Subject: Top labelers for our packing lines, 120 a year

We run packing lines inside our customers' warehouses. We own the machines and our fitters repair them. Our packers still print and stick on batch labels by hand, and labels end up crooked or missing. We want a conveyor print-and-apply top labeler: a short belt conveyor that carries each carton past a unit that prints the next serial-numbered label and puts it on top while the carton moves.

Products run from 5 mm mailers to cartons 250 mm high and 250 mm wide. They weigh up to 5 kg each, with 15 kg on the belt at once. Heights within a batch differ by up to 4 mm. We need 20 products a minute and belt speeds up to 20 m/min. Labels are 100 mm long on liner up to 100 mm wide, in 250 mm rolls on 76 mm cores. A label should land within 3 mm of its place along the carton. Its position across the belt must adjust by at least 70 mm. Packers change carton height and label position themselves, without tools.

Cartons slide on from tables 755 mm high, so the belt should match within 5 mm. The machine gets a floor space of 1.8 by 1.2 m under beams at 2.2 m, and may weigh 160 kg. It must also carry our 17 inch order computer (4 kg, VESA 100). The halls are dry and dusty, with 230 V single phase, at most 900 W for this machine, and no compressed air. One person must be able to clear the floor under the belt for cleaning; there is no lifting gear.

It needs an emergency stop where the packer loads, and it must be fit for CE marking.

We aim to pay 9,000 euro each. A broken printer or sensor should be something our fitters can buy anywhere and swap on site.

---

**Label speed against print speed**

At 20 m/min a carton moves at 333 mm/s, and the label must leave the liner at that speed or it wrinkles. At 20 products a minute there are 3 s for each. A desktop printer runs at 150 mm/s, so a 100 mm label takes 0.67 s. It keeps up with the rate, but not with the speed. Applying straight from it would limit the belt to 0.15 x 60 = 9 m/min.

A fast industrial print engine would solve this, but it is dear and hard to replace locally. The 9,000 euro aim decides for a desktop printer with a slack loop of web behind it. While a label is fed in 0.30 s, the printer delivers 45 mm and the loop gives the other 55 mm. Two sensors keep the loop in a band of about 125 mm: one pauses the printer, the other holds the next carton.

The price of the loop is a queue. About 1.4 m of web lies between print head and peel edge, roughly fourteen labels. That suits serial numbers in sequence, but not a label printed for whichever carton arrives next.

**Putting the label on**

A tamp pad on an air cylinder is the usual alternative, but there is no air. Instead the liner turns sharply round a 3 mm stainless plate, the label runs on straight, and a sponge roller wipes it down. The roller hangs on a sprung arm that presses with about 4 N.

With the plate at 30 degrees, the roller's underside lies 8.6 mm below the peel edge. Set 3 mm into the lowest carton, it still leaves room for 4 mm of height variation. The arm itself can rise about 27 mm, but the edge sets the limit.

**Pulling the liner**

A 50 mm rubber roller pulls the liner, between two eccentric nip rollers. The nip on the returning liner sinks 0.5 mm into the rubber and grips. The one ahead of the peel plate sinks only 0.2 mm, so it slips first and the liner stays taut. The eccentrics have 1.5 mm throw and rest 20 degrees past centre. Opened, each roller backs off 1.9 mm for threading.

The slack loop gives no tension, so a felt pad on a spring leaf drags the web with about 8 N. Friction round the peel edge may double that, and the rewind takes 0.3 x 60/45 = 0.4 N m. Together the roller needs about 1 N m. The stepper, set to 4 N m, gives 4 x 28/20 = 5.6 N m through its toothed belt, which leaves margin for starts. It runs open loop, because the gap sensor corrects it at every label.

The rewind pulley turns 60/45 = 1.33 times as fast as the traction roller. Even the bare 46 mm mandrel therefore wants to wind 1.33 x 46/50 = 1.23 times too fast, and a cork clutch slips: 62 N x 0.3 x 15.5 mm = 0.29 N m. If liner is 0.06 of the web's 0.14 mm, a 250 mm label roll leaves about 165 mm of wound liner. The nearest post allows 190 mm, though the nip lever beside so full a roll must be opened before the roll slides off.

**A head that moves over a belt that leaves**

Hanging the head on the conveyor would save a stand, but then the tall head would roll along with it, on castors only about 300 mm apart across the belt, and could tip. So the head gets its own T-shaped stand with three feet, and the conveyor gets castors. Normally the conveyor stands on its levelling feet with the castors 2 mm clear of the floor. A bracket ties the column to it.

With the conveyor away, the stand alone would tip at an estimated 7 to 9 degrees, and someone will lean on it. So a folded steel strap lies over each of its feet and is anchored to the floor. It holds the stud down by its hexagon, as a levelling foot's base alone could let go of it. The least distance from one foot to the line through the other two is 535 mm. A push of 500 N at the top of the raised head, 1.94 m up, then pulls at one foot with 500 x 1.94/0.535 = 1,810 N, leaving the weight out. That gives 1,810 x 140/4/453 = 140 MPa in the 8 mm strap, whose S235 yields at 235. As the strap's ends prise against the floor, each of its two M10 anchors must hold 3 kN. They must be of a kind that holds when tightened to only 10 N m, such as resin anchors: that pulls with about 5 kN, while the 45 N m of a common expansion anchor would bend the strap. The lift rods see (500 x 1,108 + 110,000)/2/1,534 = 216 MPa, which hardened shaft steel bears: even its soft core yields only at about 330.

The head's overhang is estimated at up to 110 N m. That gives 8 MPa in the 80 x 60 x 2.5 column (110,000/13,300) and 36 MPa in each of the two 25 mm lift rods (110,000/2/1,534). At the top of travel the rods let the head dip by about 2 mm. The packer sets the height by the carton, so this is taken up in the setting.

Lift and cross slide use trapezoidal screws with 4 mm lead and handwheels. They hold themselves, so no brake or motor is needed. A rack would be faster but would drop the head when released. The lift moves 62 mm down and 285 mm up from the setting where the wipe roller is 60 mm above the belt.

**Belt and frame**

The belt is 290 mm wide and slides on a stainless bed. With friction of 0.3, 15 kg needs 44 N, or 1.1 N m at the drum; the gearmotor gives 5. At 140 rpm the belt runs at 140 x π x 0.052 = 22.9 m/min. The drive drum is crowned to keep the belt central, and the tail axle moves 12 mm each way for tension and tracking. From the motor's tachogenerator, the speed controller gives one pulse for 1.4 mm of belt, fine enough to time a label to 3 mm.

The frame is 40 mm slotted aluminium profile. A welded steel frame would be heavier and need drilling for every later sensor; here slot nuts take them anywhere.

**Making 120 a year**

This volume pays for drilling jigs but not for moulds or casting patterns. Most plates are laser cut from 6061 and then bored, so functional seats sit in flat plate reached from one or two sides. Shafts and rollers are turned from bright bar and drawn tube. Covers are folded sheet, bent to an inside radius equal to the sheet's thickness. The stand is welded from S235 tube and powder coated. The two nip levers have a hand-friendly shape, so they are sintered in nylon, with threaded inserts.

Printer, PLC, drives, sensors, screens, castors and handwheels are bought. Ball bearings come in only two sizes, to be ordered sealed against dust.

**Cables, stops and wiring**

Everything for the head runs in one conduit with slack for the full lift, and carries only 24 and 48 V. The conveyor's leads plug into the rear of the control box. At the other end, each sensor's lead has a moulded M8 or M12 plug: with an unbroken lead, a dead sensor on the head would mean drawing a new one through the conduit. The printer's lead ends in an M12 plug too. Few desktop printers have a socket for it, so a short adapter lead, its socket taped to the printer's back, goes on to the printer's own power socket and pause input. A printer of another make needs an adapter lead with its plugs. One stop button sits on the front rail by the infeed, a second behind the touchscreen for whoever sets the lift. Either drops a safety relay that cuts both motors and the printer. Releasing it starts nothing; that takes reset, then start.

**Assembly and service**

The stand is welded, coated and fitted with its box. The conveyor is built up from its end frames. The lift and the cross slide's rods go onto the column. The head is fitted out on a bench, slid onto its two rods and closed with the end plate. Loop posts, printer, reel and screens follow, then wiring and web. On site the stand is levelled and, with the conveyor rolled aside and a second fitter steadying the stand, anchored through its straps.

To clear the floor, one person raises the head clear of the side guide, undoes two bracket screws, four plugs and an earth wire, winds up the feet and rolls the conveyor out. The printer comes off with two screws and a plug.

**Check against the brief**

- Floor space: met, about 1.61 x 1.09 m with the order computer.
- Height: met, about 1.94 m with the head fully up.
- Mass 160 kg: estimated at 123 to 138 kg, to be weighed.
- Belt height: met, 753.5 mm, with feet to level it.
- Products 5 to 250 mm high and 250 mm wide: met by lift and belt. The wipe roller goes from the belt up to 345 mm above it, and the belt is 290 mm wide. Whether the eye sees a 5 mm dark mailer on a dark belt is to be tested; if not, one with background suppression must replace it. The exit eye looks across 18 mm above the belt, so it doesn't count thin mailers.
- 5 kg each, 15 kg in all: met on drive torque.
- Height variation of 4 mm: met with the peel plate at 30 degrees; a flatter plate leaves less room.
- 20 m/min: met, 22.9. Twenty products a minute: met on print time.
- Liner width: met by the rollers, 118 mm or longer, but missed by the web brake. The brake pad covers only 80 mm of a 100 mm web, and the anvil ends 16 mm short of that web's edge. Anvil, bar, leaf and pad must be lengthened, and how straight that web runs is to be tested.
- Cores and rolls: met by the 75.5 mm hub and 320 mm discs. Whether the printer starts a full 4 kg roll smoothly is to be tested.
- Placement within 3 mm: to be tested.
- Adjustment across: met. It is 100 mm, but at the lowest lift settings the side guide stops the head early and leaves 78 mm.
- Changes without tools: met, though the lift's handwheel is at the back, and from mailer to tallest carton takes about 60 turns.
- 230 V and 900 W, no air: met by the ratings. Supplies of 150 and 240 W and 230 x 0.9 = 207 W for the belt's motor make 597 W, which leaves 303 W for losses.
- Dust: not shown. The control box's lid has 24 open vent slots; they need filters, and the box's heat must then be worked out.
- Order computer: met, on a 10 kg VESA ball mount.
- Clearing the floor: partly met. One person can roll the conveyor away, but the stand's cross bar and the front of its stem stay there, 130 mm above the floor, and must be cleaned under. Getting them out of the way too would take a different stand: may they stay? The straps over the two front feet must be swept round. Until its straps are anchored, the stand must not be left without the conveyor. That means drilling your customers' floors, six holes for each machine; a hall where that isn't allowed can't take it. Do all your customers allow it? If not, the stand needs a heavier or wider base.
- Emergency stop: met. CE marking: to be assessed. The risk assessment must settle how the label head's open roller nips are guarded, and the stop circuit and wiring must be tested.
- Printer and sensors bought anywhere and swapped on site: partly met. The sensors are common 24 V types that unplug where they sit, and the printer unplugs at its adapter lead. A printer bought anywhere is missed: it must have a pause input, which narrows the choice, and the shelf's screw holes fit one model only, so holes for others must be added. Whether the order computer can hold back labels in place of the pause input has to be worked out, as the loop must then take up to one label more; the model doesn't have that yet.
- 9,000 euro: not costed; bought parts and shop hours must be priced before release. The desktop printer, stock profile, laser-cut plate and open-loop stepper serve it.

design.py (build123d, millimetres) builds the pieces and their assembly, and ends with product, the parts list, where each made piece names the folder of its shop programs. Its other words: bodies: what moves as one, the first standing still; joins: how the copies of a body hold; joints: a tree, each at 0 in the pose drawn; stops: copies that meet at the end of a range; couples: gears, screws, belts and cables; springs: their two ends; cables: drawn only; order: each copy with the way it comes from, and how far; show: about six seconds of the product at work; bends: pressed aside as the other moves; carries: the load of its use; yearly: how many are made in a year; spec: the ratings, loads, sizes and flows of such a product; drives: what moves each axis; tools: tool points with their payload; unit: two parts of one bought reducer or screw. Part 1 of 5:

FILE: design.py
"""Conveyor print-and-apply top labeler: a belt conveyor, and a stand that carries printer, buffer loop and wipe-on head."""
from contextlib import contextmanager
from functools import cache
from math import acos, asin, atan2, cos, degrees, hypot, pi, radians, sin, sqrt, tan

from build123d import *


# Slotted profile, 40 series with 8 mm slots
CELL = 40
SLOT = [(4.1, 20), (4.1, 15.5), (7.2, 15.5), (7.2, 18), (11.5, 18), (11.5, 13), (6.3, 7.8)]  # half a slot: across, from the cell's middle
SMALL_CELL, SMALL_CORE, SMALL_SLOT = 20, 4.2, [(3, 10), (3, 8.2), (5.5, 8.2), (5.5, 6.6), (2.9, 4)]  # 20 series, 6 mm slots
LIP, CORE, SKIN = 4.5, 6.8, 2
CORNER_VOID, PROFILE_R = 4.5, 2
KEY_HOLE = 7  # a key reaches through it to an M8 button head in the far slot

# Conveyor
RAIL_TOP, RAIL_L, RAIL_Y = 750, 1400, 170
RAIL_Z, SIDE_Y = RAIL_TOP - CELL, RAIL_Y + CELL / 2
LEG_X, LOW_RAIL_Z = 650, 220
BED_TIES = (206, 618)  # each way from the middle; one lies under the wipe roller
FOOT_PLATE_Z, FOOT_PLATE_T, FOOT_PLATE_W, FOOT_PLATE_IN, FOOT_PLATE_OUT = 87, 8, 95, 100, 85
LEG_Z = FOOT_PLATE_Z + FOOT_PLATE_T
LEG_L, TIE_L, LOW_RAIL_L = RAIL_Z - CELL - LEG_Z, 2 * RAIL_Y - CELL, 2 * LEG_X - CELL
FOOT_AT, CASTOR_AT, TIE_SCREWS = (62, -25), (-65, -22), [(0, -35), (0, -62)]  # from the leg: outward along and across the belt
CASTOR_D, CASTOR_W, CASTOR_H, CASTOR_TRAIL, CASTOR_HOLES = 60, 22, 85, 22, 48
SMALL_BRACKET, LARGE_BRACKET, BRACKET_T = 40, 70, 5
BED_T, BED_W = 1.5, 376
NIP_GUARD = 16  # the bed's tongue ends this far before the drive drum's axis, 4 from its face
BED_SCREWS = [(-685, -RAIL_Y), (0, -RAIL_Y), (685, -RAIL_Y), (685, RAIL_Y)]
BED_TOP = RAIL_TOP + BED_T
BELT_W, BELT_T, DRUM_D, DRUM_L = 290, 2, 50, 294
DRUM_X, TAIL_X, DRUM_Z = 762, -752, BED_TOP - DRUM_D / 2
END_T, END_FROM, END_TO, END_SCREWS = 12, 572, 792, (588, 648)
TAKE_UP, AXLE_END_D = 12, 12  # the tail axle moves this far each way
AXLE_D, DRUM_BORE, SPACER_D = 20, 30, 22
CENTRE_HOLE = 3.5  # in each end of the drive drum
TAIL_GUARD_X, TAIL_GUARD_LOW, TAIL_GUARD_SCREWS = (-785, -672), 680, [(-686, RAIL_Z + s * CELL / 2) for s in (-1, 1)]  # on the rails' inner faces
CROWN = (0.3, 74)  # the drive drum falls so much over so far at each end, and keeps the belt in the middle
GEARMOTOR, GEARMOTOR_L, GEARHEAD_L, GEARMOTOR_HOLES, GEARMOTOR_OFFSET = 90, 210, 65, 73.5, 18
MOTOR_PLATE_LOW, DRIVE_LEAN, GEARHEAD_PILOT = 560, 8, 34
TENSION = 2.5  # each motor slides this far each way in its slots, to tension its toothed belt
DRUM_TEETH, DRUM_BELT_TEETH, DRUM_BELT_W = 28, 68, 15  # HTD 5M
GUARD = [(578, 562), (812, 562), (812, 750), (794, 768), (578, 768)]
GUARD_DEPTH, GUARD_POSTS = 85, [(600, 590), (680, 590), (690, 720)]
GUIDE_FROM, GUIDE_TO, GUIDE_W, GUIDE_H, GUIDE_Y, GUIDE_SCREWS = -690, 296, 25, 45, 160, (-600, -200, 200)
EXIT_EYE_X, GUIDE_SLEEVE = 302, 12
FRAME_EARTH_X = -520
LEG_CABLES, TIE_STRAP = 8, (4.8, 1.3)  # cables run up a leg so far from its middle, under a tie of this width and thickness
CABLE_TIES = {1: (-1, -1, 375, 90), 2: (-1, 1, 405, 0), 4: (1, 1, 405, 0)}  # for each leg: its end and side, the tie's height and turn
STATION_AT, STATION, STATION_WALL = (-535, 697), (68, 110, 57), 3  # stop and reset, on the front rail between the infeed and the PC
STATION_BUTTONS, STATION_LID_HOLES, STATION_GLAND = 25, (54, 96), 25
STATION_SCREWS = [(STATION_AT[0] + s * 16, RAIL_Z + s * CELL / 2) for s in (-1, 1)]
PC_AT, PC_YAW, PC_TILT = (-279, -361, 759), 10, 12
PC_W, PC_H, PC_T, PC_BEZEL, VESA = 410, 318, 50, 28, 100  # VESA 100
PC_BALL, PC_BALL_R = 32, 19  # the mount's 1.5 inch ball: centre behind the PC, radius
PC_MOUNT_SCREWS = [(-24, CELL / 2), (24, -CELL / 2)]
CARTON, CARTON_AT = (200, 130, 20), (-640, 75)  # a flat mailer

# Stand
STAND_X, BAR_Y, BASE_TOP = -120, -25, 190
TUBE_W, TUBE_H, TUBE_WALL, TUBE_R, CAP_T = 80, 60, 2.5, 5, 3
BAR_L, STEM_L, STAND_FOOT_X, STAND_FOOT_Y = 664, 632, 295, 612
STEM_Y = BAR_Y + TUBE_W / 2
COLUMN_Y, COLUMN_L = 290, 588
BRACE_H, BRACE_ANGLE, BRACE_REACH = 40, 60, 172  # reach: from the column's back to the brace's middle, on the stem
PAD, PAD_T = 50, 12
STRAP, STRAP_T, STUD_HOLE, ANCHOR_AT, ANCHOR_HOLE = (192, 60), 8, 17.5, 70, 12  # over each foot; the anchors stand clear of the tubes above
FLANGE_L, FLANGE_W, FLANGE_T, FLANGE_HOLES = 150, 100, 12, (124, 74)
COLUMN_TOP = BASE_TOP + COLUMN_L + FLANGE_T
BOX_X, BOX_FRONT, BOX_Z, BOX_H, BOX_D = -260, 205, 203, 274, 175
BOX_W = 350  # it runs back behind the column
BOX_Y = BOX_FRONT + BOX_W / 2
BOX_BRACKETS, BOX_SCREW_Z, BOX_BRACKET_T, BOX_BRACKET_W = (230, 400), (170, 95), 6, 40
TIE_T, TIE_WEB, TIE_FLANGE, TIE_SLOT_AT, TIE_SLOT = 6, 120, 55, 38, 16  # from the column to the conveyor's rear rail
DIN_ROWS, DIN_L, DIN_HOLES = (33, -76), 330, (-120, 100)  # EN 60715 rail, 35 x 7.5
TERMINAL, EARTH_AT, LID_EARTH_AT, CLINCH_HOLE = 7, (-110, 118), (104, 0), 5.4
CONDUIT_AT, CONDUIT_D, CONDUIT_BEND = (130, 45), 21, 80
SPARE_ENTRY_AT, SPARE_ENTRY = (14, 45), 16  # a plugged hole in the box's top
OUTLET_Z, INLET_Y, EARTH_GLAND_Y = 130, 102, -118  # one row on the rear wall
OUTLETS = {"motor": ("Motor socket", 30), "eye": ("Panel socket", -20), "PC": ("Panel socket", -54), "stop": ("Panel socket", -88)}
SHEET, LID_T, LID_RIM, LID_SCREW = 1.5, 2, 20, 12
LID_PLAY = 1  # a lid is this much under its opening both ways, for the brake's scatter and the coat; the case's free walls spring in under its screws

# Lift and cross slide
LEAD = 4
LIFT_ROD_D, LIFT_ROD_X, LIFT_ROD_L, LIFT_END_T, LIFT_SOCKET = 25, 40, 626, 25, 8
LIFT_TOP_L, LIFT_TOP_W, LIFT_SCREW_D, LIFT_SCREW_L, LIFT_DOWN = 130, 60, 20, 490, 62
LIFT_FOOT_T, LIFT_FOOT_SOCKET = 42, 25  # the walls of the foot's sockets hold the rods upright against the overhung head
LIFT_ROD_Z = COLUMN_TOP + LIFT_FOOT_T - LIFT_FOOT_SOCKET
LIFT_TOP_Z = LIFT_ROD_Z + LIFT_ROD_L - LIFT_SOCKET
CARRIAGE_X, CARRIAGE_Y, CARRIAGE_H = (-100, 65), (-40, 30), 110
SLIDE_X, SLIDE_Z, HEAD_Y = -165, 1085, 130
SLIDE_ROD_D, SLIDE_ROD_Z, SLIDE_ROD_L, SLIDE_END_T, SLIDE_SOCKET, SLIDE_END_D = 20, 30, 242, 20, 6, 90
SLIDE_FLANGE, SLIDE_FLANGE_HOLES = (100, 110), (72, 80)
SLIDE_BLOCK, SLIDE_BLOCK_HOLES = (60, 100, 48), (40, 76)
SLIDE_SCREW_D, SLIDE_SCREW_L, SLIDE_OUT = 16, 236, 60
LIFT_NUT, SLIDE_NUT = (30, 44), (22, 38)  # body, screws apart
LIFT_WHEEL, SLIDE_WHEEL = (100, 36), (125, 52)  # across, high
WHEEL_RISE, WHEEL_BORE, WHEEL_FLAT, WHEEL_LOCK = 8, 10, 4, 6  # a handwheel stands so far off its end plate, over the shaft nut
LIFT_STOP, SLIDE_STOP, STOP_LOCK = (36, 5), (30, 4), 12  # tubes on the rods (outside, wall), and the height of their set screws
RETAINER, RETAINER_T, RETAINER_HOLES = (56, 36), 3, [(-21.5, 0), (21.5, 0)]

# Head: places on the plate's face, from the cross slide's axis
HEAD_T = 12
HEAD_OUTLINE = [(-338, 162, 40), (-338, 78, 40), (-178, 78, 20), (-166, -160, 30), (-35, -202, 20), (85, -235, 15), (255, -222, 20), (285, -190, 15),
                (285, -116, 8), (230, -110, 8), (203, 8, 25), (125, 62, 20), (30, 104, 20), (-70, 132, 20), (-135, 162, 20)]
IDLERS = [(-92, 81), (20, 85), (186, 0)]
SPARE_HOLES = [(144, -136), (179, -113), (187, -131), (229, -125)]  # M5, for other sensors and guides
REEL, TRACTION, REWIND, PEEL, SENSOR_ROD = (-296, 120), (45, -150), (-123, -129), (225, -195), (95, -219)
WEB_W, WEB_T, WEB_EDGE = 80, 0.2, 15  # the web's rear edge runs this far from the plate
PIN_D, ROLLER_D, ROLLER_L, ROLLER_PLAY, CAP_D, CAP_H = 12, 30, 150, 1.5, 36, 8
PIN_L = ROLLER_L + 2 * ROLLER_PLAY
COLLAR_D, COLLAR_H = 42, 8
ROLLER_BORE, NIP_SHOULDER = 13, 0.2
STEPPER, STEPPER_L, STEPPER_HOLES, STEPPER_PILOT, STEPPER_TURN, STEPPER_BEARING = 86, 118, 69.6, 73, 60, 70  # NEMA 34; its socket faces up, away from the web
CABLE_HOLE_AT, CABLE_HOLE = (135, 12), 16  # the stepper's cable and its plug pass through the plate, clear of the widest web
STEPPER_TEETH, TRACTION_TEETH, FEED_BELT_TEETH, FEED_BELT_W = 20, 28, 70, 9  # HTD 5M
TRACTION_D, TRACTION_CORE, TRACTION_FACE, TRACTION_TAIL = 50, 36, 130, 55
BRIDGE, BRIDGE_T, BRIDGE_SPAN, BRIDGE_POSTS, POST_D = (156, 80), 12, 138, (136, 58), 10
ECCENTRIC, NIP_JOURNAL, LEVER_L, LEVER_H, LEVER_TURNS = 1.5, 8, 55, 14, (180, 270)  # each lever's angle to its eccentric's throw
NIP_SQUEEZES = (0.5, 0.2)
NIP_PAST, NIP_OPEN = 20, 130  # a shut nip lies so many degrees past centre; degrees to open it
NIP_FLAT, LEVER_HEEL, LEVER_STOP = 3.2, (22, 15, 8), 18
HOUSING_D, HOUSING_L, HOUSING_FLANGE, HOUSING_FLANGE_T, HOUSING_PCD = 40, 30, 64, 6, 52
SPINDLE_D, SPINDLE_TAIL, SPINDLE_FLAT, SPRING_SEAT = 16, 90, 5, 70
TAIL_M, SPINDLE_THREAD, TAIL_STEP, TAIL_D, TAIL_FLAT = 10, 26, 29, 11.97, 5.2  # a spindle's tail: the bearings slide over all but their seat
CLUTCH_D, CLUTCH_BORE, CLUTCH_T, LINING_T, CLUTCH_PULLEY_T = 40, 22, 3, 2, 10
CLUTCH_SPRING, DRAG_SPRING, WIPE_COIL = (19, 2), (17, 1.5), (7.5, 1)  # outside, wire
CORD_D, CORD_DRIVER, CORD_DRIVEN, CORD_PLANE = 5, 60, 45, 42  # round belt and its pulleys at the cord's middle
DISC_D, DISC_T, DISC_PCD, HUB_D, HUB_L, HUB_NECK, REEL_SHAFT_L, ROLL_D = 320, 3, 56, 75.5, 22, 30, 200, 120
CORE_D, CORE_RING_L, CORE_PILOT = 76.2, 12, 5  # the hub and the core ring carry the two ends of a 3 inch core, from 35 wide
DISC_RING_D, DISC_RING_T = 70, 2
PLUNGER_M, PLUNGER_L, PLUNGER_BALL, PLUNGER_STROKE, PLUNGER_SINK = 8, 16, 4.5, 1.5, 0.4  # three in the hub grip the core
CLAMP_HUB_D, CLAMP_HUB_T, CLAMP_BOSS_D, CLAMP_BOSS_L = 90, 8, 36, 26
MANDREL_D, MANDREL_L, MANDREL_SOCKET, LINER_D, CLASP_D, CLASP_SPAN, CLASP_OUT = 46, 158, 50, 62, 2.5, 22.5, 28
COVER = [(-163, -163), (-25, -193), (95, -193), (118, -14), (53, -4), (30, -85), (-163, -90)]
COVER_DEPTH, COVER_GAP, COVER_POSTS = 45, 7, [(-60, -137), (92, -110), (0, -100)]
PEEL_ANGLE, PEEL_RANGE, PEEL_BAR_D, PEEL_ARM_T, PEEL_TAIL, PEEL_CHEEK = 30, (20, 45), 20, 12, 26, 17
PEEL_FROM, PEEL_EDGE, PEEL_W, PEEL_T, PEEL_LAND, PEEL_BEVEL, PEEL_SCREWS, PEEL_CLAMP = 20, 152, 140, 3, 1, 20, (35, 100), -18
WIPE_PIVOT, WIPE_ARM, WIPE_ANGLE, WIPE_ARM_T, WIPE_D, WIPE_L, WIPE_PIN_D = (78, 0), 90, 16, 8, 32, 130, 10
WIPE_STOP, WIPE_WINDOW, WIPE_LUG, WIPE_ANCHOR = 20, 11, (-3, -11), (31, -9)
PIVOT_D, PIVOT_L, PIVOT_BUSH = 8, 10, (10, 9.5, 15)  # ISO 7379 shoulder, and its bush: outside, length, flange
SENSOR_ROD_D, SENSOR_ROD_L, SENSOR_ARM_T, FORK_AT, FORK_TURN, FORK_Z = 8, 225, 8, (175, -177.7), -8, 128
TRIGGER_Z = 40  # the product eye's holder stands so far from the plate, and the eye over the middle of the web

# Printer shelf: leans toward the outfeed; places from the top of the shelf over the upright
SHELF_AT, SHELF_LEAN, SHELF_X, SHELF_Y, SHELF_T = (-319, 1472), 8, (-226, 170), (-58, 182), 10
UPRIGHT_L, UPRIGHT_SCREWS = 305, (-246, -290)
UPRIGHT_Y = HEAD_Y + HEAD_T + CELL / 2
BEAM_X, BEAM_SCREWS = -20, (120, 20, -35)
OUTRIGGER_AT, OUTRIGGER_SCREWS, EXIT_AT, EXIT_SCREWS, SIDE_ARM_T = (-428, 44), (-212, -182), (194, -12), (132, 158), 8
LONG_ROLLER_D, LONG_CAP_D, LONG_PIN_L = 25, 28, SHELF_Y[1] - SHELF_Y[0]
PRINTER_X, PRINTER_Y, PRINTER_H, PRINTER_SEAM, PLATEN_AT, PLATEN_D = (-148, 129), (-52, 163), 162, 56, (106, 42), 20
PRINTER_SCREWS = [(-100, 55), (80, 55)]
SHELF_SCREW = (-202, -50)

# Buffer loop: three posts behind the head plate, each as (x, its lower end, length)
LOOP_POSTS = {"Long post": (120, 28, 445), "Middle post": (70, 54, 375), "Short post": (-93, 100, 255)}
POST_FOOT, POST_FOOT_SCREWS, POST_FOOT_LOCK = (44, 50, 24), (28, 12), 38
CLAMP, CLAMP_OFFSET, STUB_L = (40, 24, 30), 14, 106
GUIDE_ROLLERS, LOOP_FULL_Y, LOOP_SHORT_Y, LOOP_BOTTOM = (343, 118), 215, 147, (70, 202, 16)

ANVIL_Y, BRAKE_Y, BRAKE_LEAN, BRAKE_L, BRAKE_FLAT = 190, 235, 15, 135, 4.5
LEAF_T, LEAF_R, LEAF_ROOT, LEAF_ANGLE, LEAF_FREE, LEAF_SCREWS, BRAKE_PAD = 0.4, 2, (-6, 10), 25, 10, (-30, 0, 30), 16

# Touchscreen
SCREEN_AT, SCREEN_W, SCREEN_H, SCREEN_D, SCREEN_CUT, HMI, HMI_RISE = (314, 208), 260, 205, 100, (192, 138), (214, 150), 5
ARM_X, ARM_W, ARM_T, ARM_LOW, ARM_KNEE, ARM_JOINT = 318, 45, 10, -195, -112, 56
ARM_SCREWS, BAR_SCREWS, ARM_DOWEL = [(262, -138), (262, -168)], (150, 230), 24
SCREEN_CONDUIT, STOP_AT, SCREEN_GLAND = (-102, 58), (85, 40), (-102, -55)

PITCH = {3: 0.5, 4: 0.7, 5: 0.8, 6: 1, 8: 1.25, 10: 1.5, 12: 1.75, 16: 2}
CLEAR = {3: 3.4, 4: 4.5, 5: 5.5, 6: 6.6, 8: 9, 12: 13}
BEARINGS = {6001: (12, 28, 8), 6003: (17, 35, 10)}
TOOTH, TOOTH_SINK, BELT_BACK = 5, 0.57, 1.17  # HTD 5M: pitch, land under the pitch line, back
LEAD_IN, TIGHT, PIN_TIGHT = 0.5, 0.02, 0.03  # a seat is this much under the bearing (N7), or the dowel, that is pressed into it
JOURNAL_TIGHT = 0.01  # a journal is this much over its bearing's bore (k5)
FLOAT = 0.5  # a shaft's shoulder stands this far off its second bearing
DOWEL = 5
EYE_HOLES = [(8, 16), (8, 41)]
EYE_SOCKET, GAP_SOCKET = (6, 0, 44), (0, 15, -8)  # M8
SOCKET_H, SOCKET_FLANGE = 10, 4
PLUGS = {"Cable plug": (12, 30), "Motor plug": (23, 50), "Small plug": (8, 30)}  # M12, M23 and M8 connectors: thread, length

UP, DOWN, RIGHT, LEFT, BACK, FRONT = (0, 0, 1), (0, 0, -1), (1, 0, 0), (-1, 0, 0), (0, 1, 0), (0, -1, 0)
ON_BASE = (Align.CENTER, Align.CENTER, Align.MIN)
BOTH = (-1, 1)


def polar(r, angle, centre=(0, 0)):
    return centre[0] + r * cos(radians(angle)), centre[1] + r * sin(radians(angle))


def turn(point, angle, centre=(0, 0)):
    return polar(hypot(*point), degrees(atan2(point[1], point[0])) + angle, centre)


def grid(apart, centre=(0, 0), angle=0):
    return [turn((i * apart[0] / 2, j * apart[1] / 2), angle, centre) for i in BOTH for j in BOTH]


def ring(pcd, centre=(0, 0), start=90):
    return [polar(pcd / 2, start + 120 * k, centre) for k in range(3)]


def level(points, z):
    return [(x, y, z) for x, y in points]


def pitch_r(teeth):
    return teeth * TOOTH / (2 * pi)


def centres(small, large, belt):
    """Distance of two toothed pulleys for a belt of so many teeth."""
    free = (belt - (small + large) / 2) * TOOTH
    return (free + sqrt(free ** 2 - 8 * (pitch_r(large) - pitch_r(small)) ** 2)) / 4


DRUM_CENTRES, FEED_CENTRES = centres(DRUM_TEETH, DRUM_TEETH, DRUM_BELT_TEETH), centres(STEPPER_TEETH, TRACTION_TEETH, FEED_BELT_TEETH)
GEAR_SHAFT = polar(DRUM_CENTRES, -90 - DRIVE_LEAN, (DRUM_X, DRUM_Z))
GEAR_CENTRE = (GEAR_SHAFT[0], GEAR_SHAFT[1] - GEARMOTOR_OFFSET)
STEPPER_AT = polar(FEED_CENTRES, STEPPER_BEARING, TRACTION)
STEPPER_SCREWS = grid((STEPPER_HOLES,) * 2, STEPPER_AT, STEPPER_TURN)
NIP_X, THROWS = [(TRACTION_D + ROLLER_D) / 2 - squeeze for squeeze in NIP_SQUEEZES], (NIP_PAST, NIP_PAST + 180)
NIP_PIVOTS = [(TRACTION[0] + s * (x + ECCENTRIC * cos(radians(NIP_PAST))), TRACTION[1]) for s, x in zip(BOTH, NIP_X)]
NIPS = [polar(ECCENTRIC, throw, pivot) for throw, pivot in zip(THROWS, NIP_PIVOTS)]
LEVER_STOPS = [turn((LEVER_STOP, side * (LEVER_HEEL[1] + DOWEL) / 2), throw - lever - swing, pivot)  # for each lever: shut, open
               for throw, lever, pivot in zip(THROWS, LEVER_TURNS, NIP_PIVOTS) for side, swing in ((1, 0), (-1, NIP_OPEN))]
PEEL_STOPS = [turn((PEEL_CLAMP, s * (PEEL_CHEEK + DOWEL / 2)), -angle, PEEL) for s, angle in zip(BOTH, PEEL_RANGE)]
WIPE_SWING = 4 * degrees(asin((WIPE_WINDOW - DOWEL) / 4 / WIPE_STOP))
LIFT_UP = LIFT_TOP_Z - SLIDE_Z - CARRIAGE_H / 2
SLIDE_FLANGE_Y = COLUMN_Y + CARRIAGE_Y[0] - SLIDE_END_T
SLIDE_END_Y = SLIDE_FLANGE_Y + 2 * SLIDE_SOCKET - SLIDE_ROD_L
SLIDE_IN = SLIDE_FLANGE_Y - HEAD_Y - HEAD_T - SLIDE_BLOCK[2]
INLET_CUT, SOCKETS = (47.5, 27.5), {"Panel socket": (16, "Cable plug"), "Motor socket": (25, "Motor plug")}  # thread in the wall, and its plug
ANVIL, BRAKE_BAR = [(LOOP_POSTS["Long post"][0] + s * CLAMP_OFFSET, y) for s, y in zip(BOTH, (ANVIL_Y, BRAKE_Y))]


def on_shelf(x, z):
    """A place on the leaning shelf, as a place on the head plate."""
    return turn((x, z), -SHELF_LEAN, (SHELF_AT[0] - SLIDE_X, SHELF_AT[1] - SLIDE_Z))


UPRIGHT_HOLES = [on_shelf(s * CELL / 2, z) for s in BOTH for z in UPRIGHT_SCREWS]
FOOT_HOLES = [(x + s * POST_FOOT_SCREWS[0] / 2, y + POST_FOOT_SCREWS[1]) for x, y, _ in LOOP_POSTS.values() for s in BOTH]


# ---------------------------------------------------------------- features
FEATURES = []  # the holes, flats, turned outlines and bends of the piece being built: the shop's programs are written from them


def toward(point, way, across=None):
    return Plane(origin=point, z_dir=way, x_dir=across).location


def block(x, y, z, mode=Mode.ADD):
    with Locations((sum(x) / 2, sum(y) / 2, sum(z) / 2)):
        Box(abs(x[1] - x[0]), abs(y[1] - y[0]), abs(z[1] - z[0]), mode=mode)


def rod(point, way, d, length, mode=Mode.ADD):
    with Locations(toward(point, way)):
        Cylinder(d / 2, length, align=ON_BASE, mode=mode)


def outline(corners, plane=Plane.XY):
    """A face through corners (x, y) or (x, y, radius)."""
    with BuildSketch() as sketch:
        Polygon(*[c[:2] for c in corners], align=None)
        for x, y, r in (c for c in corners if len(c) == 3):
            fillet(sketch.vertices().sort_by_distance((x, y, 0))[0], r)
    return plane * sketch.sketch


def oblong(x, y, r):
    return outline([(x[0], y[0], r), (x[1], y[0], r), (x[1], y[1], r), (x[0], y[1], r)])


def half(size):
    return -size / 2, size / 2


def spin(points):
    """The solid that an outline of (radius, z) sweeps about z."""
    return Solid.revolve(Face(Wire.make_polygon([(r, 0, z) for r, z in points])), 360, Axis.Z)


def cut_holes(kind, points, way, d, depth, shape, **more):
    for point in points:
        FEATURES.append(dict(kind=kind, at=tuple(point), way=tuple(way), d=d, depth=depth, **more))
    with Locations(*[toward(point, way) for point in points]):
        add(spin([(0, 0), *shape]), mode=Mode.SUBTRACT)


def drill_point(d, depth):
    return [(d / 2, depth), (0, depth + d / 2 / tan(radians(59)))]


def drilled(points, d, depth, way=DOWN, blind=False, sink=0):
    """Plain holes; sink is the diameter of a 90 degree countersink."""
    mouth = [(sink / 2, 0), (d / 2, (sink - d) / 2)] if sink else [(d / 2, 0)]
    cut_holes("drill", points, way, d, depth, mouth + (drill_point(d, depth) if blind else [(d / 2, depth), (0, depth)]), blind=blind, sink=sink)


def tapped(points, m, depth, way=DOWN, blind=False):
    core, deep = round(m - PITCH[m] + 0.01, 1), depth + 3 * PITCH[m]
    floor = [(core / 2, depth), *drill_point(core, deep)] if blind else [(0, depth)]
    cut_holes("tap", points, way, m, depth, [(m / 2, 0), (m / 2, depth), *floor], blind=blind, core=core, deep=deep)


def counterbored(points, d, depth, way=DOWN):
    cut_holes("flat", points, way, d, depth, [(d / 2, 0), (d / 2, depth), (0, depth)], blind=True)


def seat(points, d, depth, way=DOWN, blind=False):
    """An H7 bore with a lead-in; a blind one has a flat floor to stop on."""
    cut_holes("seat", points, way, d, depth, [(d / 2 + LEAD_IN, 0), (d / 2, LEAD_IN), (d / 2, depth), (0, depth)], blind=blind)


def bearing_seat(point, number, way=DOWN):
    _, outside, width = BEARINGS[number]
    seat([point], outside - TIGHT, width, way, blind=True)


def cap_holes(points, m, depth, way=DOWN, left=None):
    """Clearance holes counterbored for cap screws; left is what stays under the head."""
    drilled(points, CLEAR[m], depth, way)
    counterbored(points, {4: 8, 5: 9, 6: 11, 8: 14}[m], depth - left if left else m + 0.5, way)


def sunk_holes(points, m, depth, way=DOWN):
    drilled(points, CLEAR[m], depth, way, sink=2.24 * m)


def slots(points, d, depth, angle):
    """Milled through from z = depth; each lets a screw slide TENSION each way along the angle."""
    for x, y in points:
        FEATURES.append(dict(kind="slot", at=(x, y, depth), way=DOWN, d=d, depth=depth, ends=[polar(s * TENSION, angle, (x, y)) for s in BOTH]))
    with BuildSketch() as sketch:
        with Locations(*points):
            SlotCenterToCenter(2 * TENSION, d, rotation=angle)
    extrude(sketch.sketch, amount=depth, dir=UP, mode=Mode.SUBTRACT)


def window(point, way, size, across, depth):
    """An oblong cut-out in sheet."""
    FEATURES.append(dict(kind="window", at=point, way=way, size=size, across=across))
    with Locations(toward(point, way, across)):
        Box(*size, depth, align=ON_BASE, mode=Mode.SUBTRACT)


def flat(x, z, d):
    """A flat on the +x side of a shaft."""
    FEATURES.append(dict(kind="shaft flat", x=x, z=z, d=d))
    block((x, d / 2 + 1), half(d + 2), z, Mode.SUBTRACT)


def turned(*steps, start=0, edge=LEAD_IN, crown=None):
    """A shaft or hub along z from steps (diameter, length), every outer edge chamfered and a slight step tapered; a crown (fall, length) tapers both ends of the largest step."""
    points, z = [], start
    for k, (d, length) in enumerate(steps):
        before, after = steps[k - 1][0] if k else 0, steps[k + 1][0] if k + 1 < len(steps) else 0
        points += [(d / 2 - edge, z)] * (d - before > 2 * edge) + [(d / 2, z + edge)] if d > before else [(d / 2, z)]
        z += length
        points += [(d / 2, z - edge)] + [(d / 2 - edge, z)] * (d - after > 2 * edge) if d > after else [(d / 2, z)]
    if crown:
        k = points.index(max(points, key=lambda p: p[0]))
        (r, low), high = points[k], points[k + 2][1]
        ends = [(x - crown[0], y) for x, y in points[k - 1:k + 3]]
        points[k - 1:k + 3] = [*ends[:2], (r, low - edge + crown[1]), (r, high - crown[1]), *ends[2:]]
    FEATURES.append(dict(kind="turned", points=points))
    add(spin([(0, start), *points, (0, z)]))


def folded(corners, t, height, open_sides=()):
    """Sheet on z = 0 with a flange bent up on each side, inside radius t. The corners are outer sizes, anticlockwise."""
    count = len(corners)
    points = [Vector(*c) for c in corners]
    along = [(points[(k + 1) % count] - points[k]).normalized() for k in range(count)]
    outward = [Vector(u.Y, -u.X) for u in along]
    inset = [0 if k in open_sides else 2 * t for k in range(count)]
    base = []
    for k in range(count):
        a, b = outward[k - 1], outward[k]
        skew = a.X * b.Y - a.Y * b.X
        base.append(points[k] - Vector(inset[k - 1] * b.Y - inset[k] * a.Y, inset[k] * a.X - inset[k - 1] * b.X) / skew)
    extrude(outline([(p.X, p.Y) for p in base]), amount=t, dir=UP)
    sides = []
    for k in range(count):
        a, b = base[k], base[(k + 1) % count]
        skew = {j: along[k].dot(along[j]) for j in ((k - 1) % count, (k + 1) % count)}
        relief = [t if abs(c) > 0.01 else 0 for c in skew.values()]  # a square corner relieves itself
        wings = [0 if j in open_sides else r + t * tan(acos(c) / 2) - 0.3 for (j, c), r in zip(skew.items(), relief)]
        sides.append(dict(a=(a.X, a.Y), b=(b.X, b.Y), relief=relief, wings=wings, bent=k not in open_sides))
        if k in open_sides:
            continue
        a, b = a + along[k] * relief[0], b - along[k] * relief[1]
        plane = Plane(origin=b, x_dir=outward[k], z_dir=-along[k])
        with BuildSketch() as bend:
            with Locations((0, 2 * t)):
                Circle(2 * t)
                Circle(t, mode=Mode.SUBTRACT)
            Rectangle(2 * t, 2 * t, align=(Align.MIN, Align.MIN), mode=Mode.INTERSECT)
            with Locations((t, 2 * t)):
                Rectangle(t, 1, align=(Align.MIN, Align.MIN))
        extrude(plane * bend.sketch, amount=(b - a).length, dir=-along[k])
        with Locations(plane.location * Pos(t, 2 * t + 1, -wings[1])):
            Box(t, height - 2 * t - 1, (b - a).length + sum(wings), align=(Align.MIN,) * 3)
    FEATURES.append(dict(kind="folded", sides=sides, t=t, height=height))


def corners_of(width, height):
    return [(-width / 2, -height / 2), (width / 2, -height / 2), (width / 2, height / 2), (-width / 2, height / 2)]


def track(wheels, offset, closed):
    """The line of a belt or web round wheels (x, y, r), r positive where it runs clockwise, offset to its left."""
    wheels = [(x, y, r + offset) for x, y, r in wheels]
    runs = list(zip(wheels, wheels[1:] + wheels[:closed]))
    heading = [degrees(atan2(b[1] - a[1], b[0] - a[0]) - asin((a[2] - b[2]) / hypot(b[0] - a[0], b[1] - a[1]))) for a, b in runs]
    edges = []
    for k, (a, b) in enumerate(runs):
        edges.append(Edge.make_line(polar(a[2], heading[k] + 90, a), polar(b[2], heading[k] + 90, b)))
        if closed or k + 1 < len(runs):
            wrap = (heading[(k + 1) % len(runs)] - heading[k]) % (-360 if b[2] > 0 else 360)
            edges.append(Edge.make_three_point_arc(*[polar(b[2], heading[k] + 90 + f * wrap, b) for f in (0, 0.5, 1)]))
    return edges


# ---------------------------------------------------------------- conveyor
def profile_section(cells, small=False):
    """One square cell, or two along y: the outline, the voids, the middles of the cores and their size."""
    cell, slot = (SMALL_CELL, SMALL_SLOT) if small else (CELL, SLOT)
    middles = [(0, (k - (cells - 1) / 2) * cell) for k in range(cells)]
    groove = [(v, -u) for u, v in slot] + [(v, u) for u, v in slot[::-1]]
    low, high = middles[0], middles[-1]
    rim, voids = [], []
    for angle, faces in ((0, middles), (90, [high]), (180, middles[::-1]), (270, [low])):
        for middle in faces:
            rim += [turn(p, angle, middle) for p in groove]
        rim.append((*turn((cell / 2, cell / 2), angle, faces[-1]), PROFILE_R))
        inner = CELL / 2 - SKIN - CORNER_VOID / 2
        voids.append([turn((inner + x, inner + y), angle, faces[-1]) for x, y in corners_of(CORNER_VOID, CORNER_VOID)])
    if cells == 2:
        quarter = [(18, 6.5), (12, 6.5), (6.3, 12.2)]
        upper = quarter + [(-x, y) for x, y in quarter[::-1]]
        voids.append(upper + [(-x, -y) for x, y in upper])
    return (rim, [corners_of(12, 6)], middles, SMALL_CORE) if small else (rim, voids, middles, CORE)


def profile(cells, length, small=False):
    rim, voids, cores, core = profile_section(cells, small)
    with BuildSketch() as section:
        add(outline(rim))
        for void in voids:
            add(outline(void), mode=Mode.SUBTRACT)
        with Locations(*cores):
            Circle(core / 2, mode=Mode.SUBTRACT)
    extrude(section.sketch, amount=length, dir=UP)


def tap_cores(cells, z, way):
    cut_holes("core tap", level(profile_section(cells)[2], z), way, 8, 20, [(4, 0), (4, 20), (0, 20)])


def make_side_rail():
    with BuildPart() as rail:
        profile(2, RAIL_L)
        drilled([(0, CELL, RAIL_L / 2 + s * LEG_X) for s in BOTH], KEY_HOLE, 2 * CELL - LIP, FRONT)  # over the legs
        drilled([(CELL / 2, CELL / 2, RAIL_L / 2 + s * x) for x in BED_TIES for s in BOTH], KEY_HOLE, CELL - LIP, LEFT)  # before the ties
    return rail.part


def tapped_profile(length):
    with BuildPart() as bar:
        profile(1, length)
        tap_cores(1, 0, UP)
        tap_cores(1, length, DOWN)
    return bar.part


def make_leg():
    return tapped_profile(LEG_L)


def make_cross_tie():
    return tapped_profile(TIE_L)


def make_lower_rail():
    with BuildPart() as rail:
        profile(1, LOW_RAIL_L)
    return rail.part


def make_foot_plate():
    """Its origin lies under the leg. Turned over, it serves the other hand."""
    with BuildPart() as plate:
        extrude(oblong((-FOOT_PLATE_IN, FOOT_PLATE_OUT), (CELL / 2 - FOOT_PLATE_W, CELL / 2), 3), amount=FOOT_PLATE_T)
        drilled([(0, 0, FOOT_PLATE_T)], CLEAR[8], FOOT_PLATE_T)
        drilled(level(TIE_SCREWS, FOOT_PLATE_T), CLEAR[6], FOOT_PLATE_T)
        tapped([(*FOOT_AT, FOOT_PLATE_T)], 12, FOOT_PLATE_T)
        tapped(level(grid((CASTOR_HOLES, CASTOR_HOLES), CASTOR_AT), FOOT_PLATE_T), 6, FOOT_PLATE_T)
    return plate.part


def make_slider_bed():
    with BuildPart() as bed:
        side = [(-RAIL_L / 2, -BED_W / 2, 3), (RAIL_L / 2, -BED_W / 2, 3), (RAIL_L / 2, -BELT_W / 2, 3), (DRUM_X - NIP_GUARD, -BELT_W / 2, 3)]
        extrude(outline(side + [(x, -y, r) for x, y, r in side[::-1]]), amount=BED_T)
        drilled(level(BED_SCREWS + [(x, RAIL_Y) for x in (*GUIDE_SCREWS, EXIT_EYE_X + 20)], BED_T), CLEAR[6], BED_T)
    return bed.part


def rail_screws(end):
    return [(end * x, RAIL_Z + s * CELL / 2) for x in END_SCREWS for s in BOTH]


def from_axis(points, axis):
    return [(x - axis[0], y - axis[1]) for x, y in points]


def drum_plate(low):
    """The plate's origin is the drum's axis."""
    x, z = (END_FROM - DRUM_X, END_TO - DRUM_X), (low - DRUM_Z, RAIL_TOP - DRUM_Z)
    extrude(outline([(x[0], z[0], 2), (x[1], z[0], 6), (x[1], z[1], 16), (x[0], z[1], 2)]), amount=END_T)


def make_drive_plate():
    with BuildPart() as plate:
        drum_plate(RAIL_Z - CELL)
        cap_holes(level(from_axis(rail_screws(1), (DRUM_X, DRUM_Z)), END_T), 6, END_T, DOWN, BRACKET_T)
        drilled([(0, 0, 0)], 25, END_T, UP)
        bearing_seat((0, 0, 0), 6003, UP)
    return plate.part


def make_motor_plate():
    axis = (DRUM_X, DRUM_Z)
    with BuildPart() as plate:
        drum_plate(MOTOR_PLATE_LOW)
        cap_holes(level(from_axis(rail_screws(1), axis), 0), 6, END_T, UP, BRACKET_T)
        slots(from_axis(grid((GEARMOTOR_HOLES,) * 2, GEAR_CENTRE), axis), CLEAR[6], END_T, 90 - DRIVE_LEAN)
        tapped(level(from_axis(GUARD_POSTS, axis), 0), 5, END_T, UP)
        drilled([(0, 0, END_T)], 25, END_T)
        bearing_seat((0, 0, END_T), 6003)
        drilled(level(from_axis([GEAR_SHAFT], axis), END_T), GEARHEAD_PILOT + 2 * TENSION + 1, END_T)
    return plate.part


def tail_plate(hand):
    """The plate's origin is the middle of the take-up slot; hand 1 is the front one."""
    end = hand * (-END_TO - TAIL_X)
    with BuildPart() as plate:
        extrude(oblong(sorted((end, hand * (-END_FROM - TAIL_X))), (RAIL_Z - CELL - DRUM_Z, RAIL_TOP - DRUM_Z), 2), amount=END_T)
        with BuildSketch():
            SlotCenterToCenter(2 * TAKE_UP, AXLE_END_D + 0.3)
        extrude(amount=END_T, mode=Mode.SUBTRACT)
        cap_holes([(hand * x, y, END_T) for x, y in from_axis(rail_screws(-1), (TAIL_X, DRUM_Z))], 6, END_T, DOWN, BRACKET_T)
        drilled([(end, 0, END_T / 2)], CLEAR[6], abs(end) - TAKE_UP, (hand, 0, 0))
    return plate.part


def make_front_tail_plate():
    return tail_plate(1)


def make_rear_tail_plate():
    return tail_plate(-1)


def make_drive_drum():
    bore, _, width = BEARINGS[6003]
    neck, end = SIDE_Y - DRUM_L / 2, SIDE_Y + END_T + 31
    with BuildPart() as drum:
        turned((bore, width + 1 + FLOAT), (22, neck - FLOAT), (DRUM_D, DRUM_L), (22, neck), (bore, END_T), (15, 31), start=-SIDE_Y - width - 1, crown=CROWN)
        flat(6.5, (end - 12, end), 15)  # for the pulley's set screw
        with Locations(toward((0, 0, -SIDE_Y - width - 1), UP), toward((0, 0, end), DOWN)):
            add(spin([(0, 0), (CENTRE_HOLE / 2, 0), (0, CENTRE_HOLE / 2 / tan(radians(30)))]), mode=Mode.SUBTRACT)
    return drum.part


def make_tail_drum():
    with BuildPart() as drum:
        turned((DRUM_D, DRUM_L), start=-DRUM_L / 2)
        rod((0, 0, -DRUM_L / 2), UP, DRUM_BORE, DRUM_L, Mode.SUBTRACT)
        for s in BOTH:
            bearing_seat((0, 0, s * DRUM_L / 2), 6003, (0, 0, -s))
    return drum.part


def make_tail_axle():
    bore, _, width = BEARINGS[6003]
    ends = [(AXLE_END_D, END_T + 0.5), (bore, SIDE_Y - 0.5 - DRUM_L / 2 + width)]
    with BuildPart() as axle:
        turned(*ends, (AXLE_D, DRUM_L - 2 * width), *ends[::-1], start=-SIDE_Y - END_T)
        tapped([(AXLE_END_D / 2, 0, s * (SIDE_Y + END_T / 2)) for s in BOTH], 6, AXLE_END_D, LEFT)
    return axle.part


def make_axle_spacer():
    length = SIDE_Y - DRUM_L / 2 - 0.2
    with BuildPart() as spacer:
        turned((SPACER_D, length))
        drilled([(0, 0, length)], 17.5, length)
    return spacer.part


def make_tail_guard():
    """It shuts the side of the wedge where the belt runs onto the tail drum; its notch lets the axle through its whole take-up."""
    (end, root), top, clear = TAIL_GUARD_X, RAIL_TOP - 1, SPACER_D / 2 + 1
    hook, notch = TAIL_X + clear, TAIL_X + TAKE_UP + clear
    with BuildPart() as guard:
        extrude(outline([(end, TAIL_GUARD_LOW, 12), (root, TAIL_GUARD_LOW, 3), (root, top, 3), (hook, top, 3), (hook, DRUM_Z + clear, 3), (notch, DRUM_Z + clear, 3),
                         (notch, DRUM_Z - clear, 3), (end, DRUM_Z - clear, 6)]), amount=SHEET)
        drilled(level(TAIL_GUARD_SCREWS, SHEET), CLEAR[6], SHEET)
    return guard.part


def make_drive_guard():
    with BuildPart() as guard:
        folded(from_axis(GUARD, (DRUM_X, DRUM_Z)), SHEET, GUARD_DEPTH + SHEET - 1)
        drilled(level(from_axis(GUARD_POSTS, (DRUM_X, DRUM_Z)), SHEET), CLEAR[5], SHEET)
    return guard.part


def make_guard_lip():
    """It closes the guard's back where the guard stands out over the motor plate."""
    with BuildPart() as lip:
        corners = [(END_TO + 1, GUARD[1][1]), *GUARD[1:], (GUARD[4][0], RAIL_TOP + 2), (END_TO + 1, RAIL_TOP + 2)]
        extrude(outline(from_axis(corners, (DRUM_X, DRUM_Z))), amount=SHEET)
    return lip.part


def make_side_guide():
    with BuildPart() as guide:
        block((0, GUIDE_TO - GUIDE_FROM), (0, GUIDE_W), (0, GUIDE_H))
        holes = [(x - GUIDE_FROM, RAIL_Y - GUIDE_Y, GUIDE_H) for x in GUIDE_SCREWS]
        drilled(holes, 9.1, GUIDE_H)  # for steel sleeves
        counterbored(holes, 13, GUIDE_H - GUIDE_SLEEVE)
    return guide.part


def make_eye_bracket():
    with BuildPart() as bracket:
        folded([(0, -12), (32, -12), (32, 16), (0, 16)], LID_T, 48, open_sides=(1, 2, 0))
        drilled([(20, 0, LID_T)], CLEAR[6], LID_T)
        drilled([(0, *hole) for hole in EYE_HOLES], CLEAR[3], LID_T, RIGHT)
    return bracket.part


# ---------------------------------------------------------------- stand
def tube(width, height, z):
    with BuildSketch() as section:
        RectangleRounded(width, height, TUBE_R)
        RectangleRounded(width - 2 * TUBE_WALL, height - 2 * TUBE_WALL, TUBE_R - TUBE_WALL, mode=Mode.SUBTRACT)
    extrude(Pos(0, 0, z[0]) * section.sketch, amount=z[1] - z[0])


def make_base_bar():
    with BuildPart() as bar:
        tube(TUBE_W, TUBE_H, half(BAR_L))
        drilled([(0, -TUBE_H / 2, s * STAND_FOOT_X) for s in BOTH], 18, TUBE_WALL, BACK)  # for the feet's studs
    return bar.part


def make_base_stem():
    with BuildPart() as stem:
        tube(TUBE_W, TUBE_H, (0, STEM_L))
        drilled([(0, -TUBE_H / 2, STAND_FOOT_Y - STEM_Y)], 18, TUBE_WALL, BACK)
    return stem.part


def make_column():
    with BuildPart() as column:
        tube(TUBE_W, TUBE_H, (0, COLUMN_L))
        drilled([(0, TUBE_H / 2, 30)], 5, TUBE_WALL, FRONT)  # vent
    return column.part


BRACE_L = BRACE_REACH / cos(radians(BRACE_ANGLE))


def make_brace():
    with BuildPart() as brace:
        tube(BRACE_H, TUBE_W, (-BRACE_H, BRACE_L + BRACE_H))
        split(bisect_by=Plane((0, 0, 0), z_dir=(cos(radians(BRACE_ANGLE)), 0, sin(radians(BRACE_ANGLE)))), keep=Keep.TOP)
        split(bisect_by=Plane((0, 0, BRACE_L), z_dir=(sin(radians(BRACE_ANGLE)), 0, -cos(radians(BRACE_ANGLE)))), keep=Keep.TOP)
        drilled([(-BRACE_H / 2, 0, 60)], 5, TUBE_WALL, RIGHT)  # vent
    return brace.part


def make_tube_cap():
    with BuildPart() as cap:
        extrude(oblong(half(TUBE_W - 2), half(TUBE_H - 2), TUBE_R - 1), amount=CAP_T)
    return cap.part


def make_foot_pad():
    with BuildPart() as pad:
        extrude(oblong(half(PAD), half(PAD), 4), amount=PAD_T)
        tapped([(0, 0, PAD_T)], 16, PAD_T)
    return pad.part


def make_floor_strap():
    """Drawn upside down. It lies on the hexagon of a foot's stud, and its ends stand on the floor."""
    with BuildPart() as strap:
        folded(corners_of(*STRAP), STRAP_T, FEET["Stand foot"][4] + STRAP_T, open_sides=(0, 2))
        drilled([(0, 0, STRAP_T)], STUD_HOLE, STRAP_T)
        drilled([(s * ANCHOR_AT, 0, STRAP_T) for s in BOTH], ANCHOR_HOLE, STRAP_T)
    return strap.part


def make_column_flange():
    with BuildPart() as flange:
        extrude(oblong(half(FLANGE_L), half(FLANGE_W), 6), amount=FLANGE_T)
        tapped(level(grid(FLANGE_HOLES), FLANGE_T), 8, FLANGE_T)
    return flange.part


def make_box_bracket():
    """It lies upside down on the stem; its flange hangs beside the control box."""
    top = BASE_TOP + BOX_BRACKET_T
    with BuildPart() as bracket:
        folded([(0, -BOX_BRACKET_W / 2), (STAND_X - BOX_X + 20, -BOX_BRACKET_W / 2), (STAND_X - BOX_X + 20, BOX_BRACKET_W / 2), (0, BOX_BRACKET_W / 2)],
               BOX_BRACKET_T, top - BOX_SCREW_Z[1] + 15, open_sides=(0, 1, 2))
        tapped([(0, 0, top - z) for z in BOX_SCREW_Z], 6, BOX_BRACKET_T, RIGHT)
    return bracket.part


def make_stand_tie():
    """It keeps the head in register with the belt, and the three-footed stand from tipping; its slots allow for levelling."""
    with BuildPart() as tie:
        folded([(0, -CELL), (TIE_WEB, -CELL), (TIE_WEB, CELL), (0, CELL)], TIE_T, TIE_FLANGE, open_sides=(0, 1, 2))
        for s in BOTH:
            window((0, s * CELL / 2, TIE_SLOT_AT), RIGHT, (TIE_SLOT, CLEAR[6]), BACK, TIE_T)
    return tie.part


def lid_screws(width, height, z):
    """Two on the top and two on the bottom, each as (place, way in)."""
    return [((i * (width / 2 - 45), j * height / 2, z), (0, -j, 0)) for i in BOTH for j in BOTH]


def case(width, height, depth):
    folded(corners_of(width, height), SHEET, depth)
    for point, way in lid_screws(width, height, depth - LID_SCREW):
        drilled([point], CLEAR[4], SHEET, way)


def lid(width, height):
    folded(corners_of(width - 2 * SHEET - LID_PLAY, height - 2 * SHEET - LID_PLAY), LID_T, LID_RIM)
    for point, way in lid_screws(width, height - 2 * SHEET - LID_PLAY, LID_SCREW):
        drilled([point], CLINCH_HOLE, LID_T, way)


BOX_SCREWS = [(BOX_Y - y, z - BOX_Z) for y in BOX_BRACKETS for z in BOX_SCREW_Z]
DIN_SCREWS = [(x, y) for y in DIN_ROWS for x in DIN_HOLES]


def make_control_box():
    """Its floor is the wall toward the column; +y is up and -x the rear."""
    rear = -BOX_W / 2
    with BuildPart() as box:
        case(BOX_W, BOX_H, BOX_D)
        drilled(level(BOX_SCREWS, SHEET), CLEAR[6], SHEET)
        drilled(level(DIN_SCREWS + [EARTH_AT], SHEET), CLINCH_HOLE, SHEET)
        drilled([(CONDUIT_AT[0], BOX_H / 2, CONDUIT_AT[1])], 28.5, SHEET, FRONT)
        drilled([(SPARE_ENTRY_AT[0], BOX_H / 2, SPARE_ENTRY_AT[1])], SPARE_ENTRY, SHEET, FRONT)
        window((rear, INLET_Y, OUTLET_Z), RIGHT, INLET_CUT, BACK, SHEET)
        drilled([(rear, EARTH_GLAND_Y, OUTLET_Z)], 12.2, SHEET, RIGHT)
        for piece, y in OUTLETS.values():
            drilled([(rear, y, OUTLET_Z)], SOCKETS[piece][0] + 0.3, SHEET, RIGHT)
    return box.part


def make_control_box_lid():
    with BuildPart() as cover:
        lid(BOX_W, BOX_H)
        drilled([(*LID_EARTH_AT, LID_T)], CLINCH_HOLE, LID_T)
        for k in range(-4, 8):  # vents, under and over the supplies
            for y in (-90, 90):
                window((k * 20, y, LID_T), DOWN, (4, 40), RIGHT, LID_T)
    return cover.part


# ---------------------------------------------------------------- lift and cross slide
def rod_sockets(points, d, t, depth, z, way):
    """Sockets for guide rods in the face at z, and their screws from the other face."""
    cap_holes(level(points, t - z), 8, t, tuple(-v for v in way))
    seat(level(points, z), d, depth, way, blind=True)


def screw_bearing(t):
    drilled([(0, 0, t)], 22, t)
    bearing_seat((0, 0, t), 6001)
    tapped(level(RETAINER_HOLES, t), 4, 9, blind=True)

def make_bearing_retainer():
    """It holds a lead screw's bearing in its seat when the screw pushes."""
    with BuildPart() as plate:
        extrude(oblong(half(RETAINER[0]), half(RETAINER[1]), 10), amount=RETAINER_T)
        drilled([(0, 0, RETAINER_T)], 24, RETAINER_T)
        drilled(level(RETAINER_HOLES, RETAINER_T), CLEAR[4], RETAINER_T)
    return plate.part


LIFT_RODS, SLIDE_RODS = [(s * LIFT_ROD_X, 0) for s in BOTH], [(0, s * SLIDE_ROD_Z) for s in BOTH]


def make_lift_foot():
    with BuildPart() as foot:
        block(half(FLANGE_L), half(FLANGE_W), (0, LIFT_FOOT_T))
        cap_holes(level(grid(FLANGE_HOLES), LIFT_FOOT_T), 8, LIFT_FOOT_T, DOWN, 14)
        rod_sockets(LIFT_RODS, LIFT_ROD_D, LIFT_FOOT_T, LIFT_FOOT_SOCKET, LIFT_FOOT_T, DOWN)
    return foot.part


def make_lift_top():
    with BuildPart() as top:
        block(half(LIFT_TOP_L), half(LIFT_TOP_W), (0, LIFT_END_T))
        rod_sockets(LIFT_RODS, LIFT_ROD_D, LIFT_END_T, LIFT_SOCKET, 0, UP)
        screw_bearing(LIFT_END_T)
    return top.part


def pin(d, length, m=None, depth=0):
    """Bright bar with faced ends, tapped at both if m is given."""
    with BuildPart() as bar:
        turned((d, length))
        if m:
            tapped([(0, 0, 0)], m, depth, UP, blind=True)
            tapped([(0, 0, length)], m, depth, DOWN, blind=True)
    return bar.part


def make_lift_rod():
    return pin(LIFT_ROD_D, LIFT_ROD_L, 8, 20)


def make_slide_rod():
    return pin(SLIDE_ROD_D, SLIDE_ROD_L, 8, 20)


def stop_tube(d, wall, m, length):
    """It stands on an end plate, which takes the screw's thrust; the set screw only keeps it there."""
    with BuildPart() as stop:
        Cylinder(d / 2, length, align=ON_BASE)
        rod((0, 0, 0), UP, d - 2 * wall, length, Mode.SUBTRACT)
        tapped([(d / 2, 0, STOP_LOCK)], m, wall + 1, LEFT)
    return stop.part


def make_lift_stop():
    return stop_tube(*LIFT_STOP, 5, SLIDE_Z - CARRIAGE_H / 2 - LIFT_DOWN - COLUMN_TOP - LIFT_FOOT_T)


def make_slide_stop():
    return stop_tube(*SLIDE_STOP, 4, HEAD_Y - SLIDE_OUT - SLIDE_END_Y)


def make_carriage():
    with BuildPart() as carriage:
        block(CARRIAGE_X, CARRIAGE_Y, half(CARRIAGE_H))
        for z, way in ((CARRIAGE_H / 2, DOWN), (-CARRIAGE_H / 2, UP)):
            seat(level(LIFT_RODS, z), LIFT_ROD_D + 3, 25, way, blind=True)
        drilled(level(LIFT_RODS, CARRIAGE_H / 2), LIFT_ROD_D + 1, CARRIAGE_H)
        drilled([(0, 0, CARRIAGE_H / 2)], LIFT_SCREW_D + 6, CARRIAGE_H)
        seat([(0, 0, -CARRIAGE_H / 2)], LIFT_NUT[0], 32, UP, blind=True)
        tapped([(0, s * LIFT_NUT[1] / 2, -CARRIAGE_H / 2) for s in BOTH], 5, 13, UP, blind=True)
        tapped([(x, CARRIAGE_Y[0], z) for x, z in grid(SLIDE_FLANGE_HOLES, (SLIDE_X - STAND_X, 0))], 8, 17, BACK, blind=True)
        tapped([(CARRIAGE_X[1], 0, 0)], 6, CARRIAGE_X[1] - LIFT_ROD_X - LIFT_ROD_D / 2 + 1, LEFT)
    return carriage.part


def make_slide_flange():
    with BuildPart() as flange:
        block(half(SLIDE_FLANGE[0]), half(SLIDE_FLANGE[1]), (0, SLIDE_END_T))
        cap_holes(level(grid(SLIDE_FLANGE_HOLES), SLIDE_END_T), 8, SLIDE_END_T, DOWN, 11)
        rod_sockets(SLIDE_RODS, SLIDE_ROD_D, SLIDE_END_T, SLIDE_SOCKET, SLIDE_END_T, DOWN)
    return flange.part


def make_slide_end():
    with BuildPart() as end:
        turned((SLIDE_END_D, SLIDE_END_T), edge=1)
        screw_bearing(SLIDE_END_T)
        rod_sockets(SLIDE_RODS, SLIDE_ROD_D, SLIDE_END_T, SLIDE_SOCKET, 0, UP)
    return end.part


def make_slide_block():
    width, height, length = SLIDE_BLOCK
    with BuildPart() as guide:
        block(half(width), half(height), (0, length))
        seat(level(SLIDE_RODS, length), SLIDE_ROD_D + 3, length)
        drilled([(0, 0, length)], 24, length)
        cap_holes(level(grid(SLIDE_BLOCK_HOLES), length), 6, length, DOWN, 39)
    return guide.part


# ---------------------------------------------------------------- head
def make_head_plate():
    t = HEAD_T
    with BuildPart() as plate:
        extrude(outline(HEAD_OUTLINE), amount=t, dir=UP)
        drilled(level(SLIDE_RODS, t), SLIDE_ROD_D + 2, t)
        seat([(0, 0, t)], SLIDE_NUT[0], t)
        seat(level([REEL, REWIND], 0), HOUSING_D, t, UP)
        drilled([(*STEPPER_AT, t)], STEPPER_PILOT + 2 * TENSION, t)
        slots(STEPPER_SCREWS, CLEAR[6], t, STEPPER_BEARING)
        for z, way in ((t, DOWN), (0, UP)):  # both edges are countersunk for the cable
            drilled([(*CABLE_HOLE_AT, z)], CABLE_HOLE, t / 2, way, sink=CABLE_HOLE + 2)
        drilled([(*TRACTION, t)], 22, t)
        bearing_seat((*TRACTION, t), 6001)
        seat(level(NIP_PIVOTS, t), NIP_JOURNAL, t)
        seat(level(PEEL_STOPS, t), DOWEL - PIN_TIGHT, t)
        seat([(*SENSOR_ROD, t)], SENSOR_ROD_D + 0.03, t)
        drilled(level(IDLERS + ARM_SCREWS, t), CLEAR[6], t)
        drilled(level(grid(BRIDGE_POSTS, TRACTION), t), CLEAR[5], t)
        drilled([(*PEEL, t)], CLEAR[8], t)
        cap_holes(level(UPRIGHT_HOLES, t), 6, t, DOWN, BRACKET_T)
        tapped(level(grid(SLIDE_BLOCK_HOLES), t), 6, t)
        tapped(level([(s * SLIDE_NUT[1] / 2, 0) for s in BOTH] + ring(HOUSING_PCD, REEL) + ring(HOUSING_PCD, REWIND, 0) + COVER_POSTS + FOOT_HOLES + SPARE_HOLES, t), 5, t)
    return plate.part


def roller(d, length):
    with BuildPart() as shell:
        turned((d, length))
        rod((0, 0, 0), UP, ROLLER_BORE, length, Mode.SUBTRACT)
        seat([(0, 0, 0)], 14, 12, UP, blind=True)
        seat([(0, 0, length)], 14, 12, DOWN, blind=True)
    return shell.part


def make_idler_roller():
    return roller(ROLLER_D, ROLLER_L)


def make_long_roller():
    return roller(LONG_ROLLER_D, LONG_PIN_L - 2 * ROLLER_PLAY)


def make_nip_roller():
    return roller(ROLLER_D, BRIDGE_SPAN - 2 * ROLLER_PLAY)


def make_idler_pin():
    return pin(PIN_D, PIN_L, 6, 16)


def make_guide_pin():
    return pin(PIN_D, PIN_L + CLAMP[1], 6, 16)


def make_long_pin():
    return pin(PIN_D, LONG_PIN_L, 6, 16)


def roller_cap(d):
    with BuildPart() as cap:
        turned((d, CAP_H), edge=1.5)
        sunk_holes([(0, 0, CAP_H)], 6, CAP_H)
    return cap.part


def make_idler_cap():
    return roller_cap(CAP_D)


def make_outrigger_cap():
    return roller_cap(LONG_CAP_D)


def make_web_collar():
    with BuildPart() as collar:
        turned((COLLAR_D, COLLAR_H))
        seat([(0, 0, COLLAR_H)], ROLLER_D + 0.1, COLLAR_H)
        tapped([(COLLAR_D / 2, 0, COLLAR_H / 2)], 3, (COLLAR_D - ROLLER_D) / 2 + 1, LEFT)
    return collar.part
